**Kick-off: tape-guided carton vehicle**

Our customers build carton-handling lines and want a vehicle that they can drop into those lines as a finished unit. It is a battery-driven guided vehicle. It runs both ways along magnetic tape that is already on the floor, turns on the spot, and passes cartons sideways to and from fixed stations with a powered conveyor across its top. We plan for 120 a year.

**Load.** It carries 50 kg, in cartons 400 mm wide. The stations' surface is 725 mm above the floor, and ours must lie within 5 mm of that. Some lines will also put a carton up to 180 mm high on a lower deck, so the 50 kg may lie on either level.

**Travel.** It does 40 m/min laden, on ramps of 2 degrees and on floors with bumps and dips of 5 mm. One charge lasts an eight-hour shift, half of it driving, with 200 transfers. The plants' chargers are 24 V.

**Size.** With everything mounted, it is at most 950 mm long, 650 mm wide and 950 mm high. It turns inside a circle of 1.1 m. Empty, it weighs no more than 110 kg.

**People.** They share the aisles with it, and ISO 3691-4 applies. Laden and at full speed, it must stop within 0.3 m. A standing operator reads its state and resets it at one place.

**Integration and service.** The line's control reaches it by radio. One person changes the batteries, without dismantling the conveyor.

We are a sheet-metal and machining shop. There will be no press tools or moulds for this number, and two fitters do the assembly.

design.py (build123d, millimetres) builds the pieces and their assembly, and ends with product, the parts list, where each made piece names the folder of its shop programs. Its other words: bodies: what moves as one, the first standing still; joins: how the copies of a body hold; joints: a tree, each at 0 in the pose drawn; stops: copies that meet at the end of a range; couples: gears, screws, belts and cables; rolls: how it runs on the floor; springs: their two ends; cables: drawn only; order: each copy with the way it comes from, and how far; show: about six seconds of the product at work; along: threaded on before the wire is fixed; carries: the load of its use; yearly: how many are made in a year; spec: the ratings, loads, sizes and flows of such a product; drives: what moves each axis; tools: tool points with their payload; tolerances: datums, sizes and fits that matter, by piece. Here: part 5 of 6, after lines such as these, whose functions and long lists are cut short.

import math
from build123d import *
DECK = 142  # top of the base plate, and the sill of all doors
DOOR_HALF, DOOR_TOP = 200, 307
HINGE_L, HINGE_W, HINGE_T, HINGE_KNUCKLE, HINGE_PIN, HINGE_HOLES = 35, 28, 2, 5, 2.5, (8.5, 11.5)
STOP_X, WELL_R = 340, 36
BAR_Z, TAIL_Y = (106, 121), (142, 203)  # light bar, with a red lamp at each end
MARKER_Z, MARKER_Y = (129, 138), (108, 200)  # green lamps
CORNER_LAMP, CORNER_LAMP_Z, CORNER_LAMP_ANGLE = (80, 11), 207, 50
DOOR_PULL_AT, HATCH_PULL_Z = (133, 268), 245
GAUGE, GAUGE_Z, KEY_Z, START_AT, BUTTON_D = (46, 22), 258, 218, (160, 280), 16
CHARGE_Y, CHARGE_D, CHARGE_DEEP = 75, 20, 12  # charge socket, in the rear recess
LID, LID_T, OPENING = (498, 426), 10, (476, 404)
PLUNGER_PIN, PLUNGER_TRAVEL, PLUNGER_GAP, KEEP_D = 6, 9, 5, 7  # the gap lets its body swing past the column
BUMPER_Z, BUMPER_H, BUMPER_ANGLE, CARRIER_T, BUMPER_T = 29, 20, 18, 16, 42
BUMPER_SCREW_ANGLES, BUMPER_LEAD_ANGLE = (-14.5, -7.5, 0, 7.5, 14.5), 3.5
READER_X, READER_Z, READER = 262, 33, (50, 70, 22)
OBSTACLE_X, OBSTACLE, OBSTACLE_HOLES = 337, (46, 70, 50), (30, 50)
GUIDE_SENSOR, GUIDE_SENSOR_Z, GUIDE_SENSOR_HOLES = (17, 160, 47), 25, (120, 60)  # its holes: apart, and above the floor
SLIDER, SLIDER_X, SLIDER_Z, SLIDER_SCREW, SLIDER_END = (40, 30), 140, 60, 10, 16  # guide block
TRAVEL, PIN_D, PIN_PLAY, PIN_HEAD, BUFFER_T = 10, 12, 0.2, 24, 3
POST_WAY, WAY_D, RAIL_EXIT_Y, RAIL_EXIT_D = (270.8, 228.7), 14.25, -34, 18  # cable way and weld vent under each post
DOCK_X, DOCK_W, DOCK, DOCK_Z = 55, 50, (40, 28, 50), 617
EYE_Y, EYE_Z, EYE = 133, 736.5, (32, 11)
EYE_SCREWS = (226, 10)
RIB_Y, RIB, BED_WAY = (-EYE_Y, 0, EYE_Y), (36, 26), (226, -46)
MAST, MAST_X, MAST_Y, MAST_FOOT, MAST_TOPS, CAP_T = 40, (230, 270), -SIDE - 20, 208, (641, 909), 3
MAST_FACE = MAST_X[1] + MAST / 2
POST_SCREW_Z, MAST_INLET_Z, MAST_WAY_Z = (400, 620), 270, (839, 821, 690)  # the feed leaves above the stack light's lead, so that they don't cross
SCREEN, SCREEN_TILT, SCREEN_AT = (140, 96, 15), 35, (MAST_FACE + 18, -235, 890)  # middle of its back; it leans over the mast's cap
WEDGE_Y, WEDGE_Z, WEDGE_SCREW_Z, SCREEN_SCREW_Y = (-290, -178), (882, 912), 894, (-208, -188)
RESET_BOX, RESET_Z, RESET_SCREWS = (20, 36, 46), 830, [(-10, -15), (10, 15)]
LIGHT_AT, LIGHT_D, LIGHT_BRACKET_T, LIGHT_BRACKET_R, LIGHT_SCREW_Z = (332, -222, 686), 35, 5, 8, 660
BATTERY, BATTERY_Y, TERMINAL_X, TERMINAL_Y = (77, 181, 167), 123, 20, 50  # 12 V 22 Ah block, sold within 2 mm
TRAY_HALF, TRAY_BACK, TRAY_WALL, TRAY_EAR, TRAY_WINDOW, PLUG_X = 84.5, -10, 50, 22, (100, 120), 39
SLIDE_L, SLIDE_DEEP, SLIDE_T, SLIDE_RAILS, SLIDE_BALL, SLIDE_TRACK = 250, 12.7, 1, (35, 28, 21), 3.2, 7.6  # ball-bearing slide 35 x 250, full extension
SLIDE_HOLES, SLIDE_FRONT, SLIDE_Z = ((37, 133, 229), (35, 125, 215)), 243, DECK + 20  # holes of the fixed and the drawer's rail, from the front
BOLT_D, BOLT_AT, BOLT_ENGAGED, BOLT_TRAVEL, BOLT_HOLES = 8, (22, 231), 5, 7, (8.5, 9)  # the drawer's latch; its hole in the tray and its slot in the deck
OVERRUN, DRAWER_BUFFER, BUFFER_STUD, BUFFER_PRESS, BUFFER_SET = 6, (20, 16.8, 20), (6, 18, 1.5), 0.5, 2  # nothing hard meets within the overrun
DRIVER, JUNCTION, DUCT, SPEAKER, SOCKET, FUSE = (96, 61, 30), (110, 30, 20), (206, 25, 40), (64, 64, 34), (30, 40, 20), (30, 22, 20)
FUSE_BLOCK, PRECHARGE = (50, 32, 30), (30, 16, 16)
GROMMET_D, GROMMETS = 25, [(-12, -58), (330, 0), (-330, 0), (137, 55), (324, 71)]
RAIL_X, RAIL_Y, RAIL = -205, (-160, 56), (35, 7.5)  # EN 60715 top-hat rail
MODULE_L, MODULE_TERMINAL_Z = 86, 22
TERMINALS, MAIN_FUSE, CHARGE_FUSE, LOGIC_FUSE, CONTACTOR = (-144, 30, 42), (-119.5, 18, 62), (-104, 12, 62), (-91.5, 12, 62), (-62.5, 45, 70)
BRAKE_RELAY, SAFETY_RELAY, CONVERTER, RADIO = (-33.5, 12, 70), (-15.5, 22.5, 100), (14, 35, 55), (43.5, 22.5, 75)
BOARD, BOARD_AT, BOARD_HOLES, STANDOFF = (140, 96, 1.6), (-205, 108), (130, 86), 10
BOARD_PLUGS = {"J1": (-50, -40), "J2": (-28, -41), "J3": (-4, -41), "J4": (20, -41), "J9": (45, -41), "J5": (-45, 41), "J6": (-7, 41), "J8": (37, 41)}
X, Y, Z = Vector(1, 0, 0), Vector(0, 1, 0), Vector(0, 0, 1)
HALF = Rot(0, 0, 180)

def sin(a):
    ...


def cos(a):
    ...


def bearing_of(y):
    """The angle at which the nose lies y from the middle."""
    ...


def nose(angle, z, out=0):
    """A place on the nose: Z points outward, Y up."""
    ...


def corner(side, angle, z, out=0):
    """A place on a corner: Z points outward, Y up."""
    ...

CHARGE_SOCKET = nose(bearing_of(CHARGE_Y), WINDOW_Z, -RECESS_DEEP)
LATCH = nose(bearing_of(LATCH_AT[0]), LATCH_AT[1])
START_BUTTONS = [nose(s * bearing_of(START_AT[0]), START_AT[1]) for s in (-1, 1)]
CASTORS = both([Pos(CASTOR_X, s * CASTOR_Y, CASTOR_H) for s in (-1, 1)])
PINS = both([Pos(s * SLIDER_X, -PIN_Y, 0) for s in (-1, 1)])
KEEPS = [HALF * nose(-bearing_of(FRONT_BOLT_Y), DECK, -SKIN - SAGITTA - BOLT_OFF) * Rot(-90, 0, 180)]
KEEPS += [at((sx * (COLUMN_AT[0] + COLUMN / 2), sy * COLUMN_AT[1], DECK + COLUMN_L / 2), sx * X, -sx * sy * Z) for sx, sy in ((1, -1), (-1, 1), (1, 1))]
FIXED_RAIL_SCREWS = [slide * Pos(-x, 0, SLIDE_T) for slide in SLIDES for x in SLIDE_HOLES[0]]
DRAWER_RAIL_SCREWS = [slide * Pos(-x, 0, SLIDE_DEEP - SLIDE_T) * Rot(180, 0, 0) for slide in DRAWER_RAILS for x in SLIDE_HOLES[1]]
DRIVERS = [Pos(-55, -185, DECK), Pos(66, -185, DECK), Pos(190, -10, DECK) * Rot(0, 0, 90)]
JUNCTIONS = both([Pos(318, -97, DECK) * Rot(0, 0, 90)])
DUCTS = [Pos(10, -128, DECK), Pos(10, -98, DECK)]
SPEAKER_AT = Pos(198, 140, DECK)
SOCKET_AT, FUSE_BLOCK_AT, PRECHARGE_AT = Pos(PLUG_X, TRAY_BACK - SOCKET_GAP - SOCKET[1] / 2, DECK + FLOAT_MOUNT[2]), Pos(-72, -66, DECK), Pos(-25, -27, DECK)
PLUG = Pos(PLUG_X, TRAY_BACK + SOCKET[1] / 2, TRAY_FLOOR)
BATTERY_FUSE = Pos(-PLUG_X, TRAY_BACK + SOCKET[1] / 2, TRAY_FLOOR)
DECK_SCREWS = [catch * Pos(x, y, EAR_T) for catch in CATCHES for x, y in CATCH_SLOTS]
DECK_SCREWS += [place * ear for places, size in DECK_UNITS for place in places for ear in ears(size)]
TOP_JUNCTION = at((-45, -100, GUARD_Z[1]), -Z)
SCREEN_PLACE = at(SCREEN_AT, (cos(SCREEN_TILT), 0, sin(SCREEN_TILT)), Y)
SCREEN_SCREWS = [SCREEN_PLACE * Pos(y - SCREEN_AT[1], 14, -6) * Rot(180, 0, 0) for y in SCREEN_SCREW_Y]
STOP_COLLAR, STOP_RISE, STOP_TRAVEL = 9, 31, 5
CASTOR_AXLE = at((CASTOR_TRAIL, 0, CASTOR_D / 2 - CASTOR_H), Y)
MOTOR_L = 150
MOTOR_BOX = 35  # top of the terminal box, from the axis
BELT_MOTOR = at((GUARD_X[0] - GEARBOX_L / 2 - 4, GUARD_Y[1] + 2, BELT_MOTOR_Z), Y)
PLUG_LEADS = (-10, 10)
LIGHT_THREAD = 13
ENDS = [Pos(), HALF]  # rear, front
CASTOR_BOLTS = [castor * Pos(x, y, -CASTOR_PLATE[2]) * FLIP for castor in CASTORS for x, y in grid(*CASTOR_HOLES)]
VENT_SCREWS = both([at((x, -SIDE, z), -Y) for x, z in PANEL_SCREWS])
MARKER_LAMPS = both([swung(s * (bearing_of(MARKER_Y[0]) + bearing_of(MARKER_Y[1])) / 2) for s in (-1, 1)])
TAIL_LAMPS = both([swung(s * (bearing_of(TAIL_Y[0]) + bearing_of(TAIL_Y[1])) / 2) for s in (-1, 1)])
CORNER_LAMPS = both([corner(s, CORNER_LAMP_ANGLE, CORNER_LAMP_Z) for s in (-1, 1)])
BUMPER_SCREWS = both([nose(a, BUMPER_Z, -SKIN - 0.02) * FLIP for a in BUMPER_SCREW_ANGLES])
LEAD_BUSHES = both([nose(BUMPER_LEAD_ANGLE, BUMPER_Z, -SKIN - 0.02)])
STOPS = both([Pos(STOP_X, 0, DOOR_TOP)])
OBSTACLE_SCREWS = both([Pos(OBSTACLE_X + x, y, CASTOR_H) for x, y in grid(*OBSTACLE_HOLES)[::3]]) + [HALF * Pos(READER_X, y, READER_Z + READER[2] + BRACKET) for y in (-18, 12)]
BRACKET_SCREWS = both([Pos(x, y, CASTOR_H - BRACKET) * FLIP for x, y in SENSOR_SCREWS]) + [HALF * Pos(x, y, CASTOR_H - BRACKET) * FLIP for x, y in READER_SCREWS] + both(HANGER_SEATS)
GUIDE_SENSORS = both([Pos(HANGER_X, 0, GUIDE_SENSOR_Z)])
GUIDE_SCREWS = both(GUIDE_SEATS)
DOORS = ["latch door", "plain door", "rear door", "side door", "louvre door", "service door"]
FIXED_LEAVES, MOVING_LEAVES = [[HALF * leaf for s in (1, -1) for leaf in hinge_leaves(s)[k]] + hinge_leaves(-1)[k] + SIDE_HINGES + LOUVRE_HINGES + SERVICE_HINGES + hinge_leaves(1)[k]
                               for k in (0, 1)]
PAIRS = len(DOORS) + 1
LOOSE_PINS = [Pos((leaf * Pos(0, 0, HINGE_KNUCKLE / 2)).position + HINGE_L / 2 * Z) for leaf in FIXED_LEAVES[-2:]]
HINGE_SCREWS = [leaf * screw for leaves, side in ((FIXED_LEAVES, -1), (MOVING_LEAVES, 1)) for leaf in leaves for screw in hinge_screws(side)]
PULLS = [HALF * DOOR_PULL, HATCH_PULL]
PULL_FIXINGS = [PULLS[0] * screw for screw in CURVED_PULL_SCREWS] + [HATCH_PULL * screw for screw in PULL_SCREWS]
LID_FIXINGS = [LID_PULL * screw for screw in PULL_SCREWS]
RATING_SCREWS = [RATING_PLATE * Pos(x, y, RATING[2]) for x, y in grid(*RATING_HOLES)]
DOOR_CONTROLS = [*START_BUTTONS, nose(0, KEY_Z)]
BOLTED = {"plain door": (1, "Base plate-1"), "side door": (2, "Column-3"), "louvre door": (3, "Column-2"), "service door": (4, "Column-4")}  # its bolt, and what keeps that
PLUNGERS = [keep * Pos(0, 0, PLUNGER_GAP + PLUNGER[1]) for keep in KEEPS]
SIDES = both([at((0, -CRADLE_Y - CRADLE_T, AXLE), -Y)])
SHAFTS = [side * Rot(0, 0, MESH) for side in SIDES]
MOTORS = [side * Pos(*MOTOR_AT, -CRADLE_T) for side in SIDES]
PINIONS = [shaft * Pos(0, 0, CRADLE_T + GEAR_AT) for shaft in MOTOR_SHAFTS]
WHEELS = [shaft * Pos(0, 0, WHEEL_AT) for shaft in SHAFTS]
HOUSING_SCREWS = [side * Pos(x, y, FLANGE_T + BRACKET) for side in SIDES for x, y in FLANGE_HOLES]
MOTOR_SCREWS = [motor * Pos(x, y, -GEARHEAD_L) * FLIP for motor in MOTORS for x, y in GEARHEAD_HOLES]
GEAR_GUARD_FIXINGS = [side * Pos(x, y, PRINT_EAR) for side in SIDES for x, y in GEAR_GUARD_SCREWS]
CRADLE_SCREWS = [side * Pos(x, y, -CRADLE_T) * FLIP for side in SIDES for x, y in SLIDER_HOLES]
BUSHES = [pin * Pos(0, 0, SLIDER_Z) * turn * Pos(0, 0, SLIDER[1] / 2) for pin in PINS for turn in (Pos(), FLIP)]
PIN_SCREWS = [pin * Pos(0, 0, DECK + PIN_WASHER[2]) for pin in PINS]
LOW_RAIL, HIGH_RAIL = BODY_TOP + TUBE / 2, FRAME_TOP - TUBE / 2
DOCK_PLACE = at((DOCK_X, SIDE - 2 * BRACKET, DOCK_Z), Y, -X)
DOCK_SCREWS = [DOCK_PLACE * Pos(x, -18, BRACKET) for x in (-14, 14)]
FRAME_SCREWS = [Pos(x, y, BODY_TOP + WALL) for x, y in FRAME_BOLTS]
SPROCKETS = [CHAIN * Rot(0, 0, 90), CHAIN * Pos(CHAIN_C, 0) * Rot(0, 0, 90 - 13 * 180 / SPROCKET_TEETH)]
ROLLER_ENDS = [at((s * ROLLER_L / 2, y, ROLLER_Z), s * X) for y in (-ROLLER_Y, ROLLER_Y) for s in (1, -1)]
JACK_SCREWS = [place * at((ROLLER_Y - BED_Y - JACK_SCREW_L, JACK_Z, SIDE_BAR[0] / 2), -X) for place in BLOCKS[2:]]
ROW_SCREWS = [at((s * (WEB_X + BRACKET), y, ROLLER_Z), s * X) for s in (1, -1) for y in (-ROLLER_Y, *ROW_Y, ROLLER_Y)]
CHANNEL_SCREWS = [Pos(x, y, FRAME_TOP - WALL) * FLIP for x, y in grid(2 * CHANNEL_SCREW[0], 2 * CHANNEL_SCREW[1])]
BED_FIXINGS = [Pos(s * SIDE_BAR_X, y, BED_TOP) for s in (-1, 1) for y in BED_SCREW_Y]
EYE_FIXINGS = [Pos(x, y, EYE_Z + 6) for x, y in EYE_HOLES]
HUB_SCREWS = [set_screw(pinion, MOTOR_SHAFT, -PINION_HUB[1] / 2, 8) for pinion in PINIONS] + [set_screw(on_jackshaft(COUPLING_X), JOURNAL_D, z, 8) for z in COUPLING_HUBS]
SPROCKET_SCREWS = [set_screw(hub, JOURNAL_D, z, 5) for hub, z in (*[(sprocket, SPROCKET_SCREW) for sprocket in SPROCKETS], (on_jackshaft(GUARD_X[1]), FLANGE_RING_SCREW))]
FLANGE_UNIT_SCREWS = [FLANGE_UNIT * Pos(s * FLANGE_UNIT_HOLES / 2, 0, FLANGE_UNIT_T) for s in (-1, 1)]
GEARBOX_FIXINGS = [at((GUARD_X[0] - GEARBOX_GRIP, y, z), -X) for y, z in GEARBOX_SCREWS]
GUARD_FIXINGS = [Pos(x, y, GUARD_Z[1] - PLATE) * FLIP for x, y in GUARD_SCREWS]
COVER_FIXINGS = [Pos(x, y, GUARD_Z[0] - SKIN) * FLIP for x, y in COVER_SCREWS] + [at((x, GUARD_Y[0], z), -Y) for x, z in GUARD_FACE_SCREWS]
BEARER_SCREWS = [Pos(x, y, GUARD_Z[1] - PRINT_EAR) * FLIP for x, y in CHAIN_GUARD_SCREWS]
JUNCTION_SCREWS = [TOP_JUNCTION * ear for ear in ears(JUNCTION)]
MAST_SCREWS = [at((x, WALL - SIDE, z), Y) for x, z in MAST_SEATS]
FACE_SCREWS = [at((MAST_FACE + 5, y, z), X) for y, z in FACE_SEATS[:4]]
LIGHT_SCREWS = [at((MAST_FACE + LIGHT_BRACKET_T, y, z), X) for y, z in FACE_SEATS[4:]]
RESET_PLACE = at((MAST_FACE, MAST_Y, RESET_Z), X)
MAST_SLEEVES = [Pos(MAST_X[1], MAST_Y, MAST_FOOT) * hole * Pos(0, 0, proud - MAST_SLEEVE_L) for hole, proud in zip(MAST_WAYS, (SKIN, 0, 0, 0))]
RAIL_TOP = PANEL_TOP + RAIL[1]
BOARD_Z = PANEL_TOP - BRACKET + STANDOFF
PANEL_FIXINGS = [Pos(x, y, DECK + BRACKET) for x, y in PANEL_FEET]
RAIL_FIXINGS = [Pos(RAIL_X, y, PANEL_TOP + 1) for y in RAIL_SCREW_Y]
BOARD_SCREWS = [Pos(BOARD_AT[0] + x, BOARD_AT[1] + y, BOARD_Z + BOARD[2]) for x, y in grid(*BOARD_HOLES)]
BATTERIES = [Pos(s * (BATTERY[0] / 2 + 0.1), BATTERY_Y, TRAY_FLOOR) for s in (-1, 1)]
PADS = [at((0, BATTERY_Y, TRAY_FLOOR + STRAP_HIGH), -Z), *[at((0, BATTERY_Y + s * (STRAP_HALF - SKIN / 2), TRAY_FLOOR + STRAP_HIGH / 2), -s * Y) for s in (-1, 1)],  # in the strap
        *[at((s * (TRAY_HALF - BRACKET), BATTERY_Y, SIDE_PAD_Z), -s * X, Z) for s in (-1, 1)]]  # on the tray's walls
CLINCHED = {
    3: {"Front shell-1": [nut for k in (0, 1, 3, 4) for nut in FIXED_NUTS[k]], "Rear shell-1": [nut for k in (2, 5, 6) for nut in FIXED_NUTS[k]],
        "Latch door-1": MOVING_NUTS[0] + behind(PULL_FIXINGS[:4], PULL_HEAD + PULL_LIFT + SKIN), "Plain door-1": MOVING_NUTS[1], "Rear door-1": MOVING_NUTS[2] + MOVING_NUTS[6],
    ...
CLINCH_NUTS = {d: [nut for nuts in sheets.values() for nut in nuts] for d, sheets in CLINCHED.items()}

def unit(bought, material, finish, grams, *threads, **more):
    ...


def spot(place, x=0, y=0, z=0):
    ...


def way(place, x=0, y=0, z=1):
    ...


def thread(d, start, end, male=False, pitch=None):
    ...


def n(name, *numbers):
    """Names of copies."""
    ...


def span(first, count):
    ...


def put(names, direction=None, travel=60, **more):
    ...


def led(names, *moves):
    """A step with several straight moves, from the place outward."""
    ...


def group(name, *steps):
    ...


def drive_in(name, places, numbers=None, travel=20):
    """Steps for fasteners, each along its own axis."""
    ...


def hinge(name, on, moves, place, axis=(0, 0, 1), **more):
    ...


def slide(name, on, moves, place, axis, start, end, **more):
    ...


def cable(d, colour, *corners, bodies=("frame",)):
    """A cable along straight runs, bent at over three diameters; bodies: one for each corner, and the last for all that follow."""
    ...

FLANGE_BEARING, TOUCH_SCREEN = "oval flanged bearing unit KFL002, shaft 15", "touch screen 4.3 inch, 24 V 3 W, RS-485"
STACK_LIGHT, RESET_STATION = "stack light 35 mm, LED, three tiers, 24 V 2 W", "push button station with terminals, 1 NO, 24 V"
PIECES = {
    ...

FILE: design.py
    "Charge fuse": unit("two-level fuse terminal for DIN rail, with 10 A fuse", "pa6", "white plastic", 35),
    "Logic fuse": unit("two-level fuse terminal for DIN rail, with 5 A fuse", "pa6", "white plastic", 35),
    "Contactor": unit("DC contactor for DIN rail, 40 A, with mirror contact, coil 24 V 2 W", "pa6", "dark grey plastic", 330),
    "Brake relay": unit("brake relay for DIN rail, force-guided change-over contacts 2 A, half-voltage hold, coil 24 V 0.5 W", "pa6", "grey plastic", 60),
    "Safety relay": unit("configurable safety relay, 12 inputs, two output pairs (manual reset with contactor feedback; automatic restart), 24 V 2 W", "pa6", "yellow plastic", 180),
    "DC converter": unit("isolated DC converter 18 to 36 V in, 24 V 60 W out", "pa6", "blue plastic", 210),
    "Radio": unit("Wi-Fi serial gateway 24 V 2 W, RS-485", "ABS", "grey plastic", 110),
    "Touch screen": unit(TOUCH_SCREEN, "ABS", "#9a9da0 plastic", 220, *[thread(4, (y - SCREEN_AT[1], 14, 0), (y - SCREEN_AT[1], 14, 9)) for y in SCREEN_SCREW_Y]),
    "Touch screen glass": unit(TOUCH_SCREEN, "glass", "#15181c plastic", 12),
    "Reset box": unit(RESET_STATION, "ABS", "#9a9da0 plastic", 45),
    "Reset button": unit(RESET_STATION, "ABS", "#a8402c plastic", 3),
    "Stack light": unit(STACK_LIGHT, "ABS", "black plastic", 60, thread(6, (0, 0, 0), (0, 0, LIGHT_THREAD))),
    "Green tier": unit(STACK_LIGHT, "PC", "#14a028 plastic", 10),
    "Amber tier": unit(STACK_LIGHT, "PC", "#e08a14 plastic", 10),
    "Red tier": unit(STACK_LIGHT, "PC", "#c8141c plastic", 10),
}

HANDS = {1: "left", 2: "right"}
END_SCREW, PIN_SCREW = "End screw, thread lock", "Guide pin screw, thread lock"
MODULES = [f"{name}-1" for name in ("Terminal block", "Main fuse", "Charge fuse", "Logic fuse", "Contactor", "Brake relay", "Safety relay", "DC converter", "Radio")]
SHELLS = {1: "Rear shell-1", 2: "Front shell-1"}
DOOR_SHEETS = [f"{door.capitalize()}-1" for door in DOORS]
CORNER_POSTS = {"Post-1": (2, 1), "Post-2": (2, 2), "Mast post-1": (1, 1), "Post-3": (1, 2)}  # its end, and its side
LOW_RAILS, HIGH_RAILS = {1: "Mast rail-1", 2: "Bottom rail-1"}, {1: "Chain rail-1", 2: "Top rail-1"}
RECESS_PANELS = {1: "Socket panel-1", 2: "Recess panel-1"}
HINGE_SCREW, SLIDE_SCREW, BOLT_NUT = "Hinge screw, thread lock", "Slide screw, thread lock", "Door bolt nut, thread lock"


def leaf_screws(pair, moving):
    """The numbers of the four screws in the fixed or the moving leaves of a pair of hinges."""
    return span(1 + 4 * (pair + PAIRS * moving), 4)


def clinched(sheet):
    """The clinch nuts in a sheet, each with its place."""
    return {f"Clinch nut M{d}-{k}": CLINCH_NUTS[d][k - 1] for d, sheets in CLINCHED.items()
            for k, owner in enumerate([name for name, nuts in sheets.items() for _ in nuts], 1) if owner == sheet}


def clinch(sheet):
    """Steps that press them in."""
    ways = {}
    for nut, place in clinched(sheet).items():
        ways.setdefault(tuple(way(place)), []).append(nut)
    return [put(nuts, direction, 10) for direction, nuts in ways.items()]


def bolt_of(door):
    """What a door carries of its bolt."""
    k = BOLTED[door][0]
    return [f"Bolt lug-{k}", f"Door bolt body-{k}", *n(BOLT_NUT, 2 * k - 1, 2 * k), *n("Door pad", *[k - 1] * (k > 1))]


DOOR_FITTINGS = [
    ["Door pull-1", *n("Pull screw", *span(1, 4)), "Latch body-1", "Latch nut-1"],
    bolt_of("plain door"),
    ["Battery gauge-1", *n("Start button", 1, 2), "Key switch-1", *n("Panel nut", 1, 2, 3), *n("Loose hinge moving leaf", 1, 2), *n(HINGE_SCREW, *leaf_screws(len(DOORS), True))],
    ["Rating plate-1", *n("Rating plate screw", *span(1, 4)), *bolt_of("side door")],
    bolt_of("louvre door"),
    bolt_of("service door"),
]

BODIES = {
    "frame": ["Base plate-1"],
    **{f"{hand} cradle": [f"{name}-{k}" for name in ("Cradle plate", "Bearing housing", "Bearing cap", "Wheel gearmotor", "Gear guard")]
       + [copy for name in ("Guide block", "Wheel bearing outer ring", "Gear guard screw, thread lock") for copy in n(name, 2 * k - 1, 2 * k)]
       + [copy for name in ("Cradle screw, thread lock", "Housing screw, thread lock", "Motor screw, thread lock", "Guide bush", "Guide block dowel") for copy in n(name, *span(4 * k - 3, 4))] for k, hand in HANDS.items()},
    **{f"{hand} wheel": [f"{name}-{k}" for name in ("Wheel shaft", "Gear spacer", "Wheel key", "Wheel gear", "Drive wheel hub", "Drive wheel tyre", "End washer", END_SCREW)]
       + n("Wheel bearing inner ring", 2 * k - 1, 2 * k) for k, hand in HANDS.items()},
    **{f"{hand} pinion": [f"{name}-{k}" for name in ("Wheel gearmotor shaft", "Pinion key", "Pinion", "Hub set screw, thread lock")] for k, hand in HANDS.items()},
    **{f"castor {part} {k}": [f"Castor {part}-{k}"] for k in span(1, 4) for part in ("fork", "wheel")},
    "drive roller": ["Roller tube-1", "Drive journal-1", "Roller journal-1", "Short key-1", "Sprocket-1", "Small set screw, thread lock-1", *n("Roller bearing inner ring", 1, 2)],
    "idler": ["Roller tube-2", *n("Roller journal", 2, 3), *n("Roller bearing inner ring", 3, 4)],
    "jackshaft": ["Belt gearbox shaft-1", "Coupling-1", "Jackshaft-1", "Flange bearing inner ring-1", "Sprocket-2", *n("Small set screw, thread lock", 2, 3), *n("Short key", 2, 3, 4), *n("Hub set screw, thread lock", 3, 4)],
    **{door: [DOOR_SHEETS[k], *clinched(DOOR_SHEETS[k]), *n("Hinge moving leaf", 2 * k + 1, 2 * k + 2), *n(HINGE_SCREW, *leaf_screws(k, True)), *DOOR_FITTINGS[k]] for k, door in enumerate(DOORS)},
    "latch": ["Latch lever-1", "Latch cam-1"],
    "drawer": ["Battery tray-1", "Battery hatch-1", "Battery strap-1", "Battery plug-1", "Battery plug cord clamp-1", "Drawer latch handle-1", *n("Battery", 1, 2), *n("Pull screw", *span(5, 4)),
               "Battery fuse-1", *clinched("Battery hatch-1"), *n("Tray stud", *span(1, 6)), *n("Tray nut", *span(1, 6)), *n("Battery pad", *span(1, 5)),
               *n("Tray striker", 1, 2), *n("Slide drawer rail", 1, 2), *n("Slide release lever", 1, 2), *n(SLIDE_SCREW, *span(7, 6))],
    **{f"middle rail {k}": [f"Slide middle rail-{k}"] for k in (1, 2)},
    "drawer latch": ["Drawer latch trigger-1", "Drawer latch bolt-1"],
    **{f"hinge pin {k}": [f"Loose hinge pin-{k}"] for k in (1, 2)},
    **{f"{door} bolt": [f"Door bolt pin-{k}"] for door, (k, _) in BOLTED.items()},
    "rear stop": ["Emergency stop button-1"],
    "front stop": ["Emergency stop button-2"],
}

# Welds are MIG, and ground flush where they show. Seams on the skin and the recess are stitched, 20 in every 80; weld nuts, drawer guides,
# bolt lugs, the hatch and the bed's ribs are resistance welded. All are listed as plain welds.
JOINS = [
    *[["Base plate-1", copy, "weld"] for copy in (*n("Castor beam", 1, 2), *n("Column", *span(1, 4)), *n("Drawer guide", 1, 2), *n("Drawer stop", 1, 2), *SHELLS.values())],
    *[["Top plate-1", copy, "weld"] for copy in (*n("Column", *span(1, 4)), *n("Stop well wall", 1, 2), *n("Weld nut", *span(17, 4)), *SHELLS.values())],
    *[[f"Castor beam-{k}", nut, "weld"] for k in SHELLS for nut in n("Weld nut", *span(8 * k - 7, 8))],
    *[[f"Stop well wall-{k}", f"Stop well floor-{k}", "weld"] for k in SHELLS],
    *[[sheet, rib, "weld"] for k, shell in SHELLS.items() for sheet in (shell, RECESS_PANELS[k]) for rib in n("Recess rib", 2 * k - 1, 2 * k)],
    *[[shell, lamp, "glue"] for k, shell in SHELLS.items() for lamp in (f"Light bar-{k}", *[f"{name} lamp-{j}" for name in ("Marker", "Tail", "Corner") for j in (2 * k - 1, 2 * k)])],
    *[[f"Bottom end rail-{end}", LOW_RAILS[side], "weld"] for end, side in CORNER_POSTS.values()],
    *[[f"Top end rail-{end}", HIGH_RAILS[side], "weld"] for end, side in CORNER_POSTS.values()],
    *[[post, rail, "weld"] for post, (end, side) in CORNER_POSTS.items() for rail in (f"Bottom end rail-{end}", LOW_RAILS[side], f"Middle rail-{side}", f"Top end rail-{end}", HIGH_RAILS[side])],
    *[["Drive bearer-1", rail, "weld"] for rail in n("Top end rail", 1, 2)],
    ["Chain rail-1", "Finger stop-1", "weld"],
    ["Drive bearer-1", "Finger stop-2", "weld"],
    *[["Dock plate-1", rail, "weld"] for rail in ("Middle rail-2", "Top rail-1")],
    *[[sheet, rib, "weld"] for sheet in ("Slider bed-1", *n("Bed wing", 1, 2)) for rib in n("Bed rib", 1, 2, 3)],
    *[[f"Side channel-{2 - (k > 2)}", f"Channel nut-{k}", "weld"] for k in span(1, 4)],
    *[["Battery tray-1", copy, "weld"] for copy in ("Battery hatch-1", *n("Tray striker", 1, 2))],
    *[[f"{door.capitalize()}-1", f"Bolt lug-{k}", "weld"] for door, (k, _) in BOLTED.items()],
    *[[f"Bolt lug-{k + 1}", f"Door pad-{k}", "glue"] for k in (1, 2, 3)],
    *[["Battery strap-1" if k <= 3 else "Battery tray-1", f"Battery pad-{k}", "glue"] for k in span(1, 5)],
    ["Bottom end rail-1", "Cable sleeve-1", "glue"],
    *[[f"Bumper carrier-{k}", f"Lead bush-{k}", "press"] for k in SHELLS],
    *[["Upper mast-1", bush, "press"] for bush in n("Mast bush", *span(1, 4))],
    *[[sheet, nut, "press"] for sheet in sorted({sheet for sheets in CLINCHED.values() for sheet in sheets}) for nut in clinched(sheet)],
    *[["Battery tray-1", stud, "press"] for stud in n("Tray stud", *span(1, 6))],
    *[["Electrical plate-1", standoff, "press"] for standoff in n("Standoff", *span(1, 4))],
    *[["DIN rail-1", module, "snap"] for module in MODULES],
    ["Rear door-1", "Battery gauge-1", "snap"],
    *[[f"Guide block-{k}", copy, "press"] for k in span(1, 4) for name in ("Guide bush", "Guide block dowel") for copy in n(name, 2 * k - 1, 2 * k)],
    *[[f"Guide pin-{k}", buffer, "press"] for k in span(1, 4) for buffer in n("Buffer washer", 2 * k - 1, 2 * k)],
    *[[f"Wheel shaft-{k}", copy, "press"] for k in HANDS for copy in n("Wheel bearing inner ring", 2 * k - 1, 2 * k)],
    *[[copy, journal, "press"] for k, journal in enumerate(["Drive journal-1", *n("Roller journal", 1, 2, 3)], 1) for copy in (f"Roller tube-{(k + 1) // 2}", f"Roller bearing inner ring-{k}")],
    ["Lower mast-1", "Mast cap-1", "press"],
    ["Upper mast-1", "Mast cap-2", "press"],
    *[[f"Lid bearer-{k}", column, "rests"] for k in (1, 2) for column in n("Column", 2 * k - 1, 2 * k)],
    *[["Deck lid-1", copy, "rests"] for copy in ("Top plate-1", *n("Lid bearer", 1, 2))],
]

# The latch's cam lies behind the plain door, which is bolted to the deck; the catches only keep the unlocked pair from swinging.
DOOR_HOLDS = {"latch door": {"holds_by": ["Magnetic catch-1", "Latch door-1"], "after": {"latch": 90}}, "rear door": {"holds_by": ["Loose hinge pin-1", "Loose hinge moving leaf-1"]},
              **{door: {"holds_by": [f"Door bolt pin-{k}", keep], "after": {f"{door} bolt": PLUNGER_TRAVEL}} for door, (k, keep) in BOLTED.items()}}
DRAWER_TRAVEL = SLIDE_L / 2 - OVERRUN  # on its middle rails
JOINTS = [
    *[{"name": f"{hand} suspension", "type": "slide", "on": "frame", "moves": f"{hand} cradle", "at": spot(PINS[2 * k - 2], z=SLIDER_Z), "axis": [0, 0, 1], "range": [-TRAVEL, TRAVEL]}
      for k, hand in HANDS.items()],
    *[hinge(f"{hand} wheel", f"{hand} cradle", f"{hand} wheel", WHEELS[k - 1], Y) for k, hand in HANDS.items()],
    *[hinge(f"{hand} pinion", f"{hand} cradle", f"{hand} pinion", PINIONS[k - 1], Y) for k, hand in HANDS.items()],
    *[hinge(f"castor swivel {k}", "frame", f"castor fork {k}", castor) for k, castor in enumerate(CASTORS, 1)],
    *[hinge(f"castor wheel {k}", f"castor fork {k}", f"castor wheel {k}", castor * CASTOR_AXLE, Y) for k, castor in enumerate(CASTORS, 1)],
    hinge("belt", "frame", "drive roller", SPROCKETS[0], X),
    hinge("idler", "frame", "idler", ROLLER_ENDS[2], X),
    hinge("jackshaft", "frame", "jackshaft", SPROCKETS[1], X),
    *[hinge(door, "frame", door, FIXED_LEAVES[2 * k] * Pos(0, 0, HINGE_KNUCKLE / 2), way(FIXED_LEAVES[2 * k], 0, -1, 0), range=[0, 180], **DOOR_HOLDS[door])
      for k, door in enumerate(DOORS)],
    *[slide(f"hinge pin {k}", "frame", f"hinge pin {k}", pin, Z, 0, HINGE_L + 3, loose=True) for k, pin in enumerate(LOOSE_PINS, 1)],
    *[slide(f"{door} bolt", door, f"{door} bolt", PLUNGERS[k - 1], way(PLUNGERS[k - 1]), 0, PLUNGER_TRAVEL, holds_by=[f"Door bolt body-{k}", f"Door bolt pin-{k}"])
      for door, (k, _) in BOLTED.items()],
    hinge("latch", "latch door", "latch", HALF * LATCH, way(HALF * LATCH), range=[0, 90], holds_by=["Latch body-1", "Latch lever-1"]),  # ties the front pair together
    # The slides' own stops end the drawer's travel with the batteries clear of the skin; they are lifted out one at a time.
    *[slide(name, on, moves, Pos(0, BATTERY_Y, SLIDE_Z), Y, 0, end, after={"drawer latch": BOLT_TRAVEL, **first}, holds_by=["Drawer latch bolt-1", "Base plate-1"])
      for name, on, moves, end, first in (("drawer", "frame", "middle rail 1", SLIDE_L / 2, {}),
                                          ("drawer extension", "middle rail 1", "drawer", DRAWER_TRAVEL, {"drawer": SLIDE_L / 2, "second rail": SLIDE_L / 2}))],
    slide("second rail", "frame", "middle rail 2", Pos(-TRAY_HALF, BATTERY_Y, SLIDE_Z), Y, 0, SLIDE_L / 2, after={"drawer latch": BOLT_TRAVEL, "drawer": SLIDE_L / 2}),
    slide("drawer latch", "drawer", "drawer latch", Pos(*BOLT_AT, HATCH_PULL_Z), Z, 0, BOLT_TRAVEL, holds_by=["Drawer latch handle-1", "Drawer latch trigger-1"]),
    *[{"name": name, "type": "slide", "on": "frame", "moves": name, "at": spot(stop, z=STOP_RISE), "axis": [0, 0, -1], "range": [0, STOP_TRAVEL],
       "holds_by": [f"Emergency stop body-{k}", f"Emergency stop button-{k}"]} for k, (name, stop) in enumerate(zip(("rear stop", "front stop"), STOPS), 1)],
]


def end_steps(k):
    """Lamps, bumper, sensors and stop button of the rear (1) or the front (2)."""
    out = Vector(way(ENDS[k - 1], 1, 0, 0))
    return [
        led(f"Light bar-{k}", out * -20, -140 * Z),
        *[led(f"{name} lamp-{j}", way(places[j - 1], -20, 0, 0), -140 * Z) for name, places in (("Marker", MARKER_LAMPS), ("Tail", TAIL_LAMPS)) for j in (2 * k - 1, 2 * k)],
        *[led(f"Corner lamp-{j}", way(CORNER_LAMPS[j - 1], z=-170), 200 * Z) for j in (2 * k - 1, 2 * k)],
        put(f"Bumper carrier-{k}", out), put(f"Bumper-{k}", out), *drive_in("Bumper screw, nylon patch", BUMPER_SCREWS, span(5 * k - 4, 5), 28),
        led(f"Lead bush-{k}", way(LEAD_BUSHES[k - 1], z=-25), -60 * Z),
        group(f"obstacle sensor {k}", put(f"Obstacle sensor-{k}"), put(f"Sensor bracket-{k}", Z), *drive_in("Sensor screw, nylon patch", OBSTACLE_SCREWS, span(2 * k - 1, 2))),
        led(f"@obstacle sensor {k}", -3 * Z + out * -6, -110 * Z), *drive_in("Bracket screw, thread lock", BRACKET_SCREWS, span(2 * k - 1, 2)),
        group(f"guide sensor {k}", put(f"Sensor hanger-{k}"), *clinch(f"Sensor hanger-{k}"), put(f"Magnetic guide sensor-{k}", -out), *drive_in("Guide sensor screw, nylon patch", GUIDE_SCREWS, span(2 * k - 1, 2))),
        put(f"@guide sensor {k}", -Z, 140), led(n("Bracket screw, thread lock", 2 * k + 5, 2 * k + 6), out * -30, -130 * Z),
        put([f"Emergency stop body-{k}", f"Emergency stop button-{k}"], Z), led(f"Emergency stop nut-{k}", -20 * Z, out * 60), led(f"Emergency stop contacts-{k}", -10 * Z, out * 60),
    ]


def deck_screw(k):
    """It comes through the deck's opening, or through the nearest door."""
    x, y, _ = DECK_SCREWS[k - 1].position
    if abs(x) < OPENING[0] / 2 - 5 and abs(y) < OPENING[1] / 2 - 5:
        return put(f"Deck screw, nylon patch-{k}", Z, 200)
    return led(f"Deck screw, nylon patch-{k}", 60 * Z, math.copysign(60, y) * Y if abs(y) > OPENING[1] / 2 else math.copysign(160, x) * X)


def drive_side(k):
    """One wheel with its shaft, gears, motor and springs is built on the bench, and hung under the deck by two screws."""
    pair, ends = (2 * k - 1, 2 * k), (2 * k + 1, 2 * k + 2)
    out, keyed, pinned = Vector(way(SIDES[k - 1])), way(SHAFTS[k - 1], 1, 0, 0), way(PINIONS[k - 1], 1, 0, 0)
    return [
        group(f"{HANDS[k]} shaft", put(f"Wheel shaft-{k}"),
              *[put([f"Wheel bearing inner ring-{j}", f"Wheel bearing outer ring-{j}"], side, 90) for j, side in ((2 * k - 1, -out), (2 * k, out))]),
        group(f"{HANDS[k]} drive", put(f"Cradle plate-{k}"), put(f"Bearing housing-{k}", out), put(f"@{HANDS[k]} shaft", out), put(f"Bearing cap-{k}", out, 80),
              *drive_in("Housing screw, thread lock", HOUSING_SCREWS, span(4 * k - 3, 4)),
              put([f"Wheel gearmotor-{k}", f"Wheel gearmotor shaft-{k}"], -out, 90), *drive_in("Motor screw, thread lock", MOTOR_SCREWS, span(4 * k - 3, 4), 100),
              put(f"Pinion key-{k}", pinned, 15), put(f"Pinion-{k}", out), *drive_in("Hub set screw, thread lock", HUB_SCREWS, [k]),
              put(f"Gear spacer-{k}", out, 80), put(f"Wheel key-{k}", keyed, 15), put(f"Wheel gear-{k}", out, 70),
              put(f"Gear guard-{k}", out, 80), *drive_in("Gear guard screw, thread lock", GEAR_GUARD_FIXINGS, (2 * k - 1, 2 * k), 70),
              put([f"Drive wheel hub-{k}", f"Drive wheel tyre-{k}"], out), put(f"End washer-{k}", out), put(f"{END_SCREW}-{k}", out),
              *[step for j in pair for step in (group(f"block {j}", put(f"Guide block-{j}"), put(n("Guide block dowel", 2 * j - 1, 2 * j), -out, 20)), put(f"@block {j}", out))],
              *drive_in("Cradle screw, thread lock", CRADLE_SCREWS, span(4 * k - 3, 4), 30), *drive_in("Guide bush", BUSHES, span(4 * k - 3, 4)),
              put(n("Suspension spring", *pair), Z),
              *[step for j in pair for step in (group(f"pin {j}", put(f"Guide pin-{j}"), put(f"Buffer washer-{2 * j - 1}", -Z, 70)), put(f"@pin {j}", Z, 120))],
              put(n("Buffer washer", 4 * k - 2, 4 * k), -Z), put(n("End washer", *ends), -Z), put(n(END_SCREW, *ends), -Z)),
        put(f"@{HANDS[k]} drive", -Z, 140), put(n("Guide pin washer", *pair), Z, 20), *drive_in(PIN_SCREW, PIN_SCREWS, pair),
    ]


def roller(k, journals):
    sprocket = [put("Short key-1", way(SPROCKETS[0], 1, 0, 0), 15), put("Sprocket-1", X), *drive_in("Small set screw, thread lock", SPROCKET_SCREWS, [1])] if k == 1 else []
    return group(f"roller {k}", put(f"Roller tube-{k}"), put(journals[0], X), put(journals[1], -X), *sprocket,
                 *[put([f"Roller bearing inner ring-{j}", f"Roller bearing outer ring-{j}"], side) for j, side in ((2 * k - 1, X), (2 * k, -X))])


def bolt_steps(door):
    """What goes on before the door is hung, and what follows through the deck's opening, where the bolt is set to its hole."""
    if door not in BOLTED:
        return [], []
    k = BOLTED[door][0]
    along, inward = Vector(way(KEEPS[k - 1])), Vector(way(KEEPS[k - 1], 0, -1, 0))
    before = [put(f"Bolt lug-{k}", inward), put(f"{BOLT_NUT}-{2 * k - 1}", inward), *[put(f"Door pad-{k - 1}", inward)] * (k > 1)]
    return before, [group(f"bolt {k}", put([f"Door bolt body-{k}", f"Door bolt pin-{k}"]), put(f"{BOLT_NUT}-{2 * k}", -along, 30)),
                    led(f"@bolt {k}", *((along * 25, inward * 60) if k > 1 else (along * 104, 130 * X)), 150 * Z)]


def door_steps(k, *fittings):
    leaves, out, (lug, bolt) = (2 * k + 1, 2 * k + 2), way(MOVING_LEAVES[2 * k]), bolt_steps(DOORS[k])
    return [
        group(DOORS[k], put(DOOR_SHEETS[k]), *lug, *clinch(DOOR_SHEETS[k]), *fittings, *[put([f"Hinge fixed leaf-{j}", f"Hinge moving leaf-{j}"], out, 20) for j in leaves],
              *drive_in(HINGE_SCREW, HINGE_SCREWS, leaf_screws(k, True))),
        put(f"@{DOORS[k]}", (-X, -X, X, -Y, Y, Y)[k], 70), *drive_in(HINGE_SCREW, HINGE_SCREWS, leaf_screws(k, False)), *bolt,
    ]


LATCH_OUT = Vector(way(HALF * LATCH))
ORDER = [
    # the welded body
    put("Base plate-1"), *clinch("Base plate-1"),
    *[step for k in SHELLS for step in (group(f"beam {k}", put(f"Castor beam-{k}"), put(n("Weld nut", *span(8 * k - 7, 8)), Z)), put(f"@beam {k}", -Z, 130))],
    put(n("Drawer guide", 1, 2), Z), put(n("Drawer stop", 1, 2), Z), put(n("Column", *span(1, 4)), Z),
    group("top", put("Top plate-1"), put(n("Weld nut", *span(17, 4)), -Z), put(n("Stop well wall", 1, 2), -Z), put(n("Stop well floor", 1, 2), -Z)), put("@top", Z),
    *[step for k, out in ((1, X), (2, -X)) for step in (
        group(f"shell {k}", put(SHELLS[k]), *clinch(SHELLS[k]), put(n("Recess rib", 2 * k - 1, 2 * k), -out, 130), put(RECESS_PANELS[k], -out, 130)), put(f"@shell {k}", out, 130))],
    put("Charge socket-1", way(CHARGE_SOCKET), 30), led("Charge socket nut-1", way(CHARGE_SOCKET, z=-30), -80 * Z),
    *end_steps(1), *end_steps(2),
    group("reader", put("Tag reader-1"), put("Reader bracket-1", Z), *drive_in("Sensor screw, nylon patch", OBSTACLE_SCREWS, (5, 6))),
    put("@reader", -Z, 100), *drive_in("Bracket screw, thread lock", BRACKET_SCREWS, (5, 6)),
    put(n("Deck grommet", *span(1, len(GROMMETS))), Z, 20),
    # the wheels, castors and vent panels
    *drive_side(1), *drive_side(2),
    *[put([f"Castor {part}-{k}" for part in ("plate", "fork", "wheel")], -Z, 100) for k in span(1, 4)], *drive_in("Castor bolt, thread lock", CASTOR_BOLTS, travel=90),
    put("Vent panel-1", -Y), put("Vent panel-2", Y), *drive_in("Vent panel screw, thread lock", VENT_SCREWS),
    # electrics
    put(n("Magnetic catch", 1, 2), -X), *[put([f"Drawer buffer-{k}", f"Drawer buffer stud-{k}"], Y, 30) for k in (1, 2)], put(n("Buffer lock nut", 1, 2), -Y, 20),
    *[put([f"Slide fixed rail-{k}", f"Slide middle rail-{k}"], Y, 260) for k in (1, 2)], *drive_in(SLIDE_SCREW, FIXED_RAIL_SCREWS),
    group("socket", put("Power socket-1"), put(n("Socket grommet", 1, 2), Z, 10)), put("@socket", Z, 200), put(n("Socket screw, thread lock", 1, 2), Z, 200),
    led(n("Motor driver", 1, 2), 20 * Y, 200 * Z), put(["Motor driver-3", "Driver fuse block-1", "Precharge resistor-1", *n("Cable duct", 1, 2)], Z, 200), led("Speaker-1", -20 * X, 200 * Z),
    led("Junction box-1", 20 * Z, 90 * X), led("Junction box-2", 20 * Z, -90 * X), *[deck_screw(k) for k in span(1, len(DECK_SCREWS))],
    group("electrical plate", put("Electrical plate-1"), *clinch("Electrical plate-1"), put(n("Standoff", *span(1, 4)), -Z), put("DIN rail-1", Z), *drive_in("Electrical plate screw, thread lock", PANEL_FIXINGS + RAIL_FIXINGS, (5, 6)),
          *[put(module, Z) for module in MODULES], put("Control board-1", Z), *drive_in("Board screw", BOARD_SCREWS)),
    led("@electrical plate", 45 * Z, 80 * X, 200 * Z), *drive_in("Electrical plate screw, thread lock", PANEL_FIXINGS),
    # doors and battery drawer
    *door_steps(0, put("Door pull-1", way(PULLS[0])), *drive_in("Pull screw", PULL_FIXINGS, span(1, 4)),
                put(["Latch body-1", "Latch lever-1"], LATCH_OUT), put("Latch nut-1", -LATCH_OUT), put("Latch cam-1", -LATCH_OUT)),
    *door_steps(1),
    *door_steps(2, put("Battery gauge-1", X), *drive_in("Start button", START_BUTTONS, travel=40), put("Key switch-1", X),
                *[put(f"Panel nut-{k}", way(place, z=-1)) for k, place in enumerate(DOOR_CONTROLS, 1)]),
    *[put([f"Loose hinge {part}-{k}" for part in ("fixed leaf", "moving leaf", "pin")], way(MOVING_LEAVES[-1]), 20) for k in (1, 2)],
    *drive_in(HINGE_SCREW, HINGE_SCREWS, [*leaf_screws(len(DOORS), False), *leaf_screws(len(DOORS), True)]),
    *door_steps(3, put("Rating plate-1", -Y), *drive_in("Rating plate screw", RATING_SCREWS)), *door_steps(4), *door_steps(5),
    group("hatch", put("Battery hatch-1"), *clinch("Battery hatch-1")),
    group("drawer", put("Battery tray-1"), put(n("Tray striker", 1, 2), Z), put(n("Tray stud", *span(1, 6)), -Z), put("@hatch", Y),
          put(["Battery plug-1", "Battery plug cord clamp-1"], Z), put("Battery fuse-1", Z), put(n("Tray nut", *span(3, 4)), Z),
          *[put([f"Slide drawer rail-{k}", f"Slide release lever-{k}"], side) for k, side in ((1, X), (2, -X))], *drive_in(SLIDE_SCREW, FIXED_RAIL_SCREWS + DRAWER_RAIL_SCREWS, span(7, 6)),
          put(["Drawer latch handle-1", "Drawer latch trigger-1"], Y), *drive_in("Pull screw", PULL_FIXINGS, span(5, 4)),
          *drive_in("Battery pad", PADS, (4, 5)), put("Battery-1", Z, 180), put("Battery-2", Z, 180),
          group("strap", put("Battery strap-1"), put(n("Battery pad", 1, 2, 3), X, 30)), put("@strap", Z, 180), put(n("Tray nut", 1, 2), Z)),
    put("@drawer", Y, 280), put("Drawer latch bolt-1", -Z, 120),
    group("lid", put("Deck lid-1"), put("Recessed pull-1", Z), *drive_in("Lid screw", LID_FIXINGS), put(n("Lid nut", *span(1, 4)), -Z)),
    # upper frame, belt drive and conveyor
    group("belt drive", put("Drive guard-1"), *clinch("Drive guard-1"),
          group("belt gearmotor", put(["Belt gearbox-1", "Belt gearbox cover-1", "Belt motor-1", "Belt gearbox shaft-1"]), put("Short key-2", way(SPROCKETS[1], 1, 0, 0), 15)),
          put("@belt gearmotor", -X), *drive_in("Gearbox screw, thread lock", GEARBOX_FIXINGS, travel=50), led("Coupling-1", 25 * X, 80 * Y),
          group("jackshaft", put("Jackshaft-1"), put("Short key-3", way(SPROCKETS[1], 1, 0, 0), 15)), put("@jackshaft", X, 100), *drive_in("Hub set screw, thread lock", HUB_SCREWS, (3, 4), 60),
          put(["Flange bearing housing-1", "Flange bearing inner ring-1"], X), *drive_in("Flange bearing screw, thread lock", FLANGE_UNIT_SCREWS),
          put("Short key-4", way(SPROCKETS[1], 1, 0, 0), 15), put("Sprocket-2", X), *drive_in("Small set screw, thread lock", SPROCKET_SCREWS, (2, 3))),
    roller(1, ["Drive journal-1", "Roller journal-1"]), roller(2, n("Roller journal", 2, 3)),
    *[group(f"channel {k}", put(f"Side channel-{k}"), led(n("Channel nut", 5 - 2 * k, 6 - 2 * k), 3 * Z, way(ENDS[k - 1], 60, 0, 0))) for k in SHELLS],
    group("conveyor", put("Slider bed-1"), put(n("Bed rib", 1, 2, 3), -Z), put(n("Bed wing", 1, 2), Z), put(n("Side bar", 1, 2), -Z),
          *drive_in("Bed screw, thread lock", BED_FIXINGS), put(n("Small grommet", 2, 3), Z, 20),
          put("Bearing block-1", -Y), group("idler block", put("Bearing block-3"), *drive_in("Jack screw, nylon patch", JACK_SCREWS, [1], 60)), put("@idler block", Y),
          put("@roller 1", -X, 480), put("@roller 2", -X, 480), put("Conveyor belt-1", in_place="threaded"),  # it is worked on from the front, with the idler slid in
          put(n("Photocell", *span(1, 4)), Z), *drive_in("Photocell screw", EYE_FIXINGS, travel=30), put(n("Photocell nut", *span(1, 8)), -Z),
          put(n("Bearing block", 2, 4), -X), *drive_in("Jack screw, nylon patch", JACK_SCREWS, [2], 60),
          put(["Guide housing-1", "Front guide housing-1"], Z, 70), put("@channel 1", X), put("@channel 2", -X), *drive_in("Side screw, thread lock", ROW_SCREWS)),
    group("upper frame", put("Mast rail-1"), put(n("Bottom end rail", 1, 2), Z), put("Bottom rail-1", Z), put(list(CORNER_POSTS), Z), put(n("Middle rail", 1, 2), Z, 120),
          put(n("Top end rail", 1, 2), Z), put(list(HIGH_RAILS.values()), Z), put("Drive bearer-1", Z), put(n("Finger stop", 1, 2), Z), put("Dock plate-1", Y),
          put("Cable sleeve-1", -Z, 350), put("Small grommet-1", -X), put("Dock sensor-1", -Y), *drive_in("Dock sensor screw, nylon patch", DOCK_SCREWS),
          put("@belt drive", -Z, 380), *drive_in("Guard screw, thread lock", GUARD_FIXINGS, travel=120), put("Guard cover-1", -Z, 380), *drive_in("Cover screw, thread lock", COVER_FIXINGS),
          put("Junction box-3", -Z, 380), *drive_in("Junction box screw, thread lock", JUNCTION_SCREWS),
          put("@conveyor", Z, 80), *drive_in("Channel screw, thread lock", CHANNEL_SCREWS, travel=40), put("Roller chain-1", in_place="threaded"),
          put("Chain guard-1", -Z, 380), *drive_in("Bearer screw, thread lock", BEARER_SCREWS)),
    put("@upper frame", Z), *drive_in("Frame bolt, thread lock", FRAME_SCREWS, travel=50),
    # mast
    group("upper mast", put("Upper mast-1"), *drive_in("Mast bush", MAST_SLEEVES), put(n("Slot nut", 1, 2, *span(5, 6)), Z, 540), put("Mast cap-2", Z),
          put("Light bracket-1", X), *drive_in("Light bracket screw, thread lock", LIGHT_SCREWS),
          put(["Stack light-1", "Green tier-1", "Amber tier-1", "Red tier-1"], Z), put("Stack light screw, nylon patch-1", -Z, 30),  # before the screen, which is above it
          put("Screen wedge-1", X), put(["Reset box-1", "Reset button-1"], X), *drive_in("Fitting screw, nylon patch", FACE_SCREWS, travel=30),
          put(["Touch screen-1", "Touch screen glass-1"], way(SCREEN_PLACE)), *drive_in("Screen screw, nylon patch", SCREEN_SCREWS)),
    put("@upper mast", -Y, 130), *drive_in("Mast screw, thread lock", MAST_SCREWS, (1, 2), 40),
    group("lower mast", put("Lower mast-1"), put(n("Slot nut", 3, 4), Z, 320), put("Mast cap-1", Z)),
    put("@lower mast", -Y), led("Mast screw, thread lock-3", 40 * Y, 100 * Z, 480 * Y), *drive_in("Mast screw, thread lock", MAST_SCREWS, [4], 40),
    *[led(f"Lid bearer-{k}", 60 * Z, -560 * X) for k in (1, 2)], led("@lid", 60 * Z, -560 * X),
]


def arch(d, colour, start, end, out, **more):
    """A cable that leaves one terminal along out and comes back to another."""
    start, end, out = Vector(start), Vector(end), Vector(out)
    return cable(d, colour, start, start + out, end + out + out.normalized() * (start - end).dot(out.normalized()), end, **more)


def terminal(module, side, dy=0, dz=0):
    """On a rail module's inner (1) or outer (-1) end."""
    return Vector(RAIL_X + side * MODULE_L / 2, module[0] + dy, RAIL_TOP + MODULE_TERMINAL_Z + dz)


def header(name, dx=0):
    """On the control board."""
    return Vector(BOARD_AT[0] + BOARD_PLUGS[name][0] + dx, BOARD_AT[1] + BOARD_PLUGS[name][1], BOARD_Z + BOARD[2])


def strip(k, along):
    """On a driver's terminal strip."""
    return Vector(spot(DRIVERS[k - 1], along, DRIVER[1] / 2 - 9.5, DRIVER[2]))


def port(row, y):
    """On the rear junction box's inner (-1) or outer (1) row of sockets."""
    return Vector(JUNCTIONS[0].position.X + 7 * row, y, DECK + JUNCTION[2])


def path(start, *moves):
    """Corners from a start: a move is a point, or the coordinates that change."""
    corners = [Vector(start)]
    for move in moves:
        corners.append(Vector([move.get(k, c) for k, c in zip("xyz", corners[-1])]) if isinstance(move, dict) else Vector(move))
    return corners


def onto(end):
    """The last two moves of a cable that drops or rises onto its terminal."""
    return dict(x=end.X, y=end.Y), end


def way_of(k, row):
    """On the driver fuse block's row of inputs (-1) or outputs (1)."""
    return Vector(spot(FUSE_BLOCK_AT, 16 * k, -8 * row, FUSE_BLOCK[2]))

def power_cables():
    """Single cores of 4 are 4 mm2."""
    posts = [Vector(spot(battery, k * TERMINAL_X, TERMINAL_Y - 6 - BATTERY_Y, BATTERY[2] - 12)) for battery in BATTERIES for k in (-1, 1)]
    plug, fuse = [[Vector(spot(place, x, 0, size[2])) for x in PLUG_LEADS] for place, size in ((PLUG, SOCKET), (BATTERY_FUSE, FUSE))]
    socket, resistor = Vector(spot(SOCKET_AT, 0, -10, SOCKET[2])), [Vector(spot(PRECHARGE_AT, x, 0, PRECHARGE[2])) for x in (-10, 10)]
    duct, drawer, charge = DUCTS[0].position.Y, ("drawer",), spot(CHARGE_SOCKET, 0, 0, -CHARGE_DEEP)
    return [
        arch(4, "red", posts[1], posts[2], -26 * Y, bodies=drawer),
        cable(4, "red", *path(posts[0], *onto(fuse[0])), bodies=drawer),
        arch(4, "red", fuse[1], plug[0], 30 * Z, bodies=drawer),
        cable(4, "black", *path(posts[3], *onto(plug[1])), bodies=drawer),
        cable(4, "red", *path(socket - 7 * X, dict(z=200), dict(y=duct + 7), dict(z=164), dict(x=-112), terminal(MAIN_FUSE, 1, -2, -8) + 22 * X, terminal(MAIN_FUSE, 1, -2, -8))),
        cable(4, "black", *path(socket + 8 * X, dict(z=192), dict(y=duct - 6), dict(z=160), dict(x=-112), terminal(TERMINALS, 1, 8, -10) + 22 * X, terminal(TERMINALS, 1, 8, -10))),
        cable(7, "grey", *path(charge, dict(x=GROMMETS[4][0], y=GROMMETS[4][1]), dict(z=214), dict(x=272), dict(y=duct), dict(x=170), dict(x=125, z=175), dict(x=-96),
                               terminal(CHARGE_FUSE, 1, 0, 4) + 26 * X, terminal(CHARGE_FUSE, 1, 0, 4))),
        arch(4, "red", terminal(MAIN_FUSE, -1, 0, 8), terminal(TERMINALS, -1, -8, 8), -15 * X),
        arch(4, "red", terminal(TERMINALS, -1, 10, 2), terminal(CONTACTOR, -1, -10, 2), -22 * X),
        arch(4, "red", terminal(TERMINALS, -1, 10, -4), terminal(CHARGE_FUSE, -1, 0, -4), -15 * X),
        arch(4, "red", terminal(TERMINALS, -1, 3, -4), terminal(LOGIC_FUSE, -1, 0, -4), -22 * X),
        arch(4, "black", terminal(TERMINALS, -1, -4, -10), terminal(CHARGE_FUSE, -1, 0, -10), -15 * X),
        arch(4, "black", terminal(TERMINALS, -1, -11, -10), terminal(LOGIC_FUSE, -1, 0, -10), -22 * X),
        arch(2, "black", terminal(LOGIC_FUSE, -1, 0, -17), terminal(CONVERTER, -1, 0, -17), -12 * X),
        cable(4, "red", *path(terminal(CONTACTOR, 1, 6.5, 6), *onto(way_of(-1, -1)))),
        cable(4, "black", *path(terminal(TERMINALS, 1, -11, 6), dict(x=-144), dict(z=221), dict(y=way_of(0, -1).Y), *onto(way_of(0, -1)))),
        *[arch(7, "grey", way_of(k - 2, 1), strip(k, along), high * Z) for k, along, high in ((1, -40, 28), (2, -14, 41), (3, -38, 74))],
        cable(2, "red", *path(terminal(CONVERTER, 1, -10, -10), dict(x=-110), dict(y=resistor[0].Y), *onto(resistor[0]))),
        arch(2, "red", resistor[1], way_of(1, -1), 24 * Z),
        arch(3, "grey", terminal(CONVERTER, -1, -10), terminal(SAFETY_RELAY, -1, -5), -14 * X),
        arch(4, "yellow", terminal(SAFETY_RELAY, -1, 0, -8), terminal(CONTACTOR, -1, 12, -8), -15 * X),
        arch(3, "yellow", terminal(SAFETY_RELAY, -1, -2, 8), terminal(BRAKE_RELAY, -1, -4, 2), -12 * X),
        arch(3, "grey", terminal(CONVERTER, -1, -4, -6), terminal(BRAKE_RELAY, -1, 0, -2), -24 * X),
        cable(4, "grey", *path(terminal(CONVERTER, -1, 8), dict(x=-284), dict(y=header("J1").Y), *onto(header("J1")))),
    ]


def control_cables():
    def through_duct(start, y, z):
        return path(start, dict(z=z + 28), dict(x=170, y=duct + y), dict(x=125, z=z))

    duct, front = DUCTS[1].position.Y, [Vector(spot(HALF, *port(-1, y))) for y in (-97, -118)]
    interlock = spot(CHARGE_SOCKET, 6.5, 0, -CHARGE_DEEP)
    return [
        cable(4, "red", *path(*through_duct(port(-1, -87), 6.5, 163), dict(x=terminal(LOGIC_FUSE, 1).X))),
        cable(2, "red", *path(*through_duct(port(-1, -78), 8, 169), dict(x=-120), dict(y=CONVERTER[0]), dict(x=terminal(CONVERTER, 1).X))),
        cable(2, "red", *path(*through_duct(port(-1, -69), 8, 174), dict(x=-128), dict(y=BRAKE_RELAY[0]), dict(x=terminal(BRAKE_RELAY, 1).X))),
        cable(6, "yellow", *path(*through_duct(port(-1, -98), 1.5, 180), dict(x=-138), dict(y=SAFETY_RELAY[0]), dict(x=terminal(SAFETY_RELAY, 1).X))),
        cable(6, "yellow", *path(terminal(SAFETY_RELAY, -1, 6, 8), dict(x=front[0].X), *onto(front[0]))),
        cable(6, "grey", *path(*through_duct(port(-1, -109), -6, 171), dict(x=-106), dict(z=258), dict(y=header("J8").Y), *onto(header("J8")))),
        cable(6, "grey", *path(*through_duct(port(-1, -120), -6, 163), dict(x=-116), dict(z=266), dict(y=header("J6").Y), *onto(header("J6")))),
        arch(5, "grey", header("J5"), front[1], 40 * Z),
        cable(3, "blue", *path(header("J2"), dict(z=234), dict(x=-150), dict(y=strip(1, -24).Y), *onto(strip(1, -24)))),
        cable(4, "yellow", *path(terminal(SAFETY_RELAY, 1, -7, 9), dict(x=-132), dict(z=244), dict(y=strip(1, -10).Y), *onto(strip(1, -10)))),
        arch(4, "blue", strip(1, 36), strip(2, -36), 20 * Z),
        arch(4, "blue", strip(2, 36), strip(3, -20), 92 * Z),
        cable(3, "blue", *path(header("J3"), dict(z=192), dict(y=RADIO[0] + RADIO[1] / 2))),
        cable(3, "yellow", *path(header("J9"), dict(z=188), dict(x=-146, y=50), dict(y=SAFETY_RELAY[0] + 8), dict(x=terminal(SAFETY_RELAY, 1).X))),
        cable(4, "grey", *path(port(-1, -48), dict(z=186), dict(y=SPEAKER_AT.position.Y), dict(x=270, z=165), spot(SPEAKER_AT, SPEAKER[0] / 2, 0, 165 - DECK))),
        cable(3, "grey", *path(interlock, dict(x=GROMMETS[4][0], y=GROMMETS[4][1] + 6.5), dict(z=176), dict(x=289), dict(y=-59), *onto(port(-1, -59)))),
    ]


def cradle_cables():
    """The leads of a motor and its brake have a level run that bends as the wheel rises and falls."""
    (x, y), (right_x, right_y) = GROMMETS[0], GROMMETS[3]
    motors, brakes = [[spot(motor, k * dx, dz, -MOTOR_L) for motor, k in zip(MOTORS, (1, -1))] for dx, dz in ((-8, 0), (8, 12))]
    sensors = [spot(sensor, -GUIDE_SENSOR[0] / 2 - 2, y - 6, 26) for sensor in GUIDE_SENSORS]
    left, right = [(f"{hand} cradle",) * 3 + ("frame",) for hand in HANDS.values()]
    return [
        cable(9, "orange", *path(motors[0], dict(y=52), dict(x=x - 4.5), dict(y=y), dict(z=230), *onto(strip(1, 10))), bodies=left),
        cable(9, "orange", *path(motors[1], dict(y=-52), dict(x=right_x - 3), dict(y=right_y), dict(z=230), *onto(strip(2, 10))), bodies=right),
        cable(4, "black", *path(brakes[0], dict(y=38), dict(x=x + 6), dict(y=y), dict(z=194), dict(y=BRAKE_RELAY[0] + 3), dict(x=terminal(BRAKE_RELAY, 1).X)), bodies=left),
        cable(4, "black", *path(brakes[1], dict(y=-38), dict(x=right_x + 6), dict(y=right_y), dict(z=187), dict(y=BRAKE_RELAY[0] + 2), dict(x=terminal(BRAKE_RELAY, 1).X)), bodies=right),
        cable(4, "grey", *path(sensors[0], dict(z=112), dict(x=x), dict(z=200), dict(x=x + 12, y=y + 30, z=214), dict(x=-127), dict(y=header("J4").Y + 14), *onto(header("J4", -3)))),
        cable(4, "grey", *path(sensors[1], dict(z=112), dict(x=x), dict(y=y + 6), dict(z=206), dict(x=-112, y=-20), dict(y=header("J4").Y), *onto(header("J4", 3)))),
    ]


def end_cables(end):
    """From an end's junction box to its stop button, bumper, obstacle sensor and lamps."""
    def lay(d, colour, *moves):
        return cable(d, colour, *[spot(end, *point) for point in path(*moves)])

    def lamp(y, heights, out=-8):
        return nose(bearing_of(y), sum(heights) / 2, out).position

    def link(*lamps):
        return lay(4, "grey", lamp(*lamps[0]), lamp(*lamps[0], -24), lamp(*lamps[1], -24), lamp(*lamps[1]))

    x, lead = GROMMETS[1][0], [nose(BUMPER_LEAD_ANGLE, BUMPER_Z, out).position for out in (-36, CARRIER_T)]
    return [
        lay(4, "yellow", port(1, -90), dict(z=226), *onto(Vector(STOP_X - 5, -10, DOOR_TOP - 47))),
        lay(4, "yellow", port(1, -76), dict(z=206), dict(x=x + 4, y=4), dict(z=118), *onto(lead[0]), lead[1]),
        lay(4, "grey", port(1, -48), dict(z=182), dict(x=x - 4, y=-4), dict(z=118), dict(y=-55), dict(z=75), dict(y=-OBSTACLE[1] / 2)),
        lay(4, "grey", port(1, -62), dict(z=194), dict(x=x + 4, y=-4), dict(z=sum(BAR_Z) / 2), lamp(-4, BAR_Z)),
        *[link((s * 120, BAR_Z), (s * 152, BAR_Z)) for s in (-1, 1)],
        *[link((s * 192, BAR_Z), (s * 165, MARKER_Z)) for s in (-1, 1)],
        *[lay(4, "grey", port(1, y), dict(z=z), corner(s, CORNER_LAMP_ANGLE, z, -30).position, corner(s, CORNER_LAMP_ANGLE, z, -8).position) for s, y, z in ((-1, -132, 210), (1, -104, 240))],
    ]


def door_cables():
    """The feed rises beside the hinge, where it twists as the rear door opens."""
    def back(y, z, out):
        return nose(bearing_of(y), z, out).position

    door, (y, z) = ("rear door",), START_AT
    reader = path(port(-1, -48), dict(z=183), dict(y=4), dict(x=GROMMETS[1][0] - 4, z=160), dict(z=110), dict(y=58), dict(z=READER_Z + 11), dict(x=READER_X), dict(y=READER[1] / 2))
    return [
        cable(6, "grey", *path(port(1, -146), dict(z=184), dict(x=332, y=-194), dict(z=252), *onto(back(-y, z - 7, -21))), bodies=("frame",) * 3 + door),
        *[cable(4, "grey", back(s * y, z, -28), back(s * y, z, -48), back(s * 60, GAUGE_Z, -12), back(s * GAUGE[0] / 2, GAUGE_Z, -12), bodies=door) for s in (-1, 1)],
        cable(4, "grey", back(0, GAUGE_Z - GAUGE[1] / 2, -17), back(0, KEY_Z + 7, -17), bodies=door),
        cable(4, "grey", *[spot(HALF, *point) for point in reader]),
    ]


def upper_cables():
    """Two run up a rear post and along the top rail, and one up the mast."""
    def riser(side):
        """The inner (1) or the outer (-1) one, from under the top plate to the rail's grommet."""
        return dict(z=300), dict(x=POST_WAY[0] - 2.8 * side, y=100), dict(y=POST_WAY[1]), dict(z=HIGH_RAIL), dict(y=RAIL_EXIT_Y + 2.8 * side)

    box, motor = TOP_JUNCTION.position.Y + JUNCTION[1] / 2, Vector(spot(BELT_MOTOR, 0, -MOTOR_BOX, 100))
    void, light = dict(x=MAST_X[1], y=MAST_Y), Vector(LIGHT_AT[0], LIGHT_AT[1] - 8, MAST_WAY_Z[2])
    return [
        cable(6, "orange", *path(strip(3, 10), *riser(1), dict(x=motor.X), *onto(motor))),
        cable(5, "grey", *path(port(-1, -132), *riser(-1), dict(x=-10), dict(y=box))),
        *[cable(4, "grey", *path((sx * EYE_SCREWS[0], sy * (EYE_Y - 17), EYE_Z + 2.5), dict(x=sx * BED_WAY[0], y=BED_WAY[1] + 2.5 * sy), dict(z=661), dict(x=-55 + sx * (25 - 5 * sy)), dict(y=box)))
          for sx in (-1, 1) for sy in (-1, 1)],
        cable(4, "grey", *path(spot(DOCK_PLACE, 0, 12, -DOCK[1]), dict(y=195), dict(z=667), dict(x=-55), dict(y=box))),
        cable(5, "grey", *path(port(-1, -146), dict(z=MAST_INLET_Z), dict(x=MAST_X[1], y=-200), void, dict(z=MAST_WAY_Z[0]), dict(x=MAST_FACE))),
        cable(4, "grey", *path((MAST_FACE, MAST_Y, MAST_WAY_Z[1]), dict(x=MAST_X[1] + 5.5), dict(z=MAST_WAY_Z[2]), dict(x=light.X - 16), dict(x=light.X, y=light.Y - 16), light)),
        cable(4, "grey", *path(spot(RESET_PLACE, -6, RESET_BOX[2] / 2, 8), dict(z=871), dict(x=SCREEN_AT[0] + (SCREEN_AT[2] - 871) * sin(SCREEN_TILT) / cos(SCREEN_TILT)))),
    ]
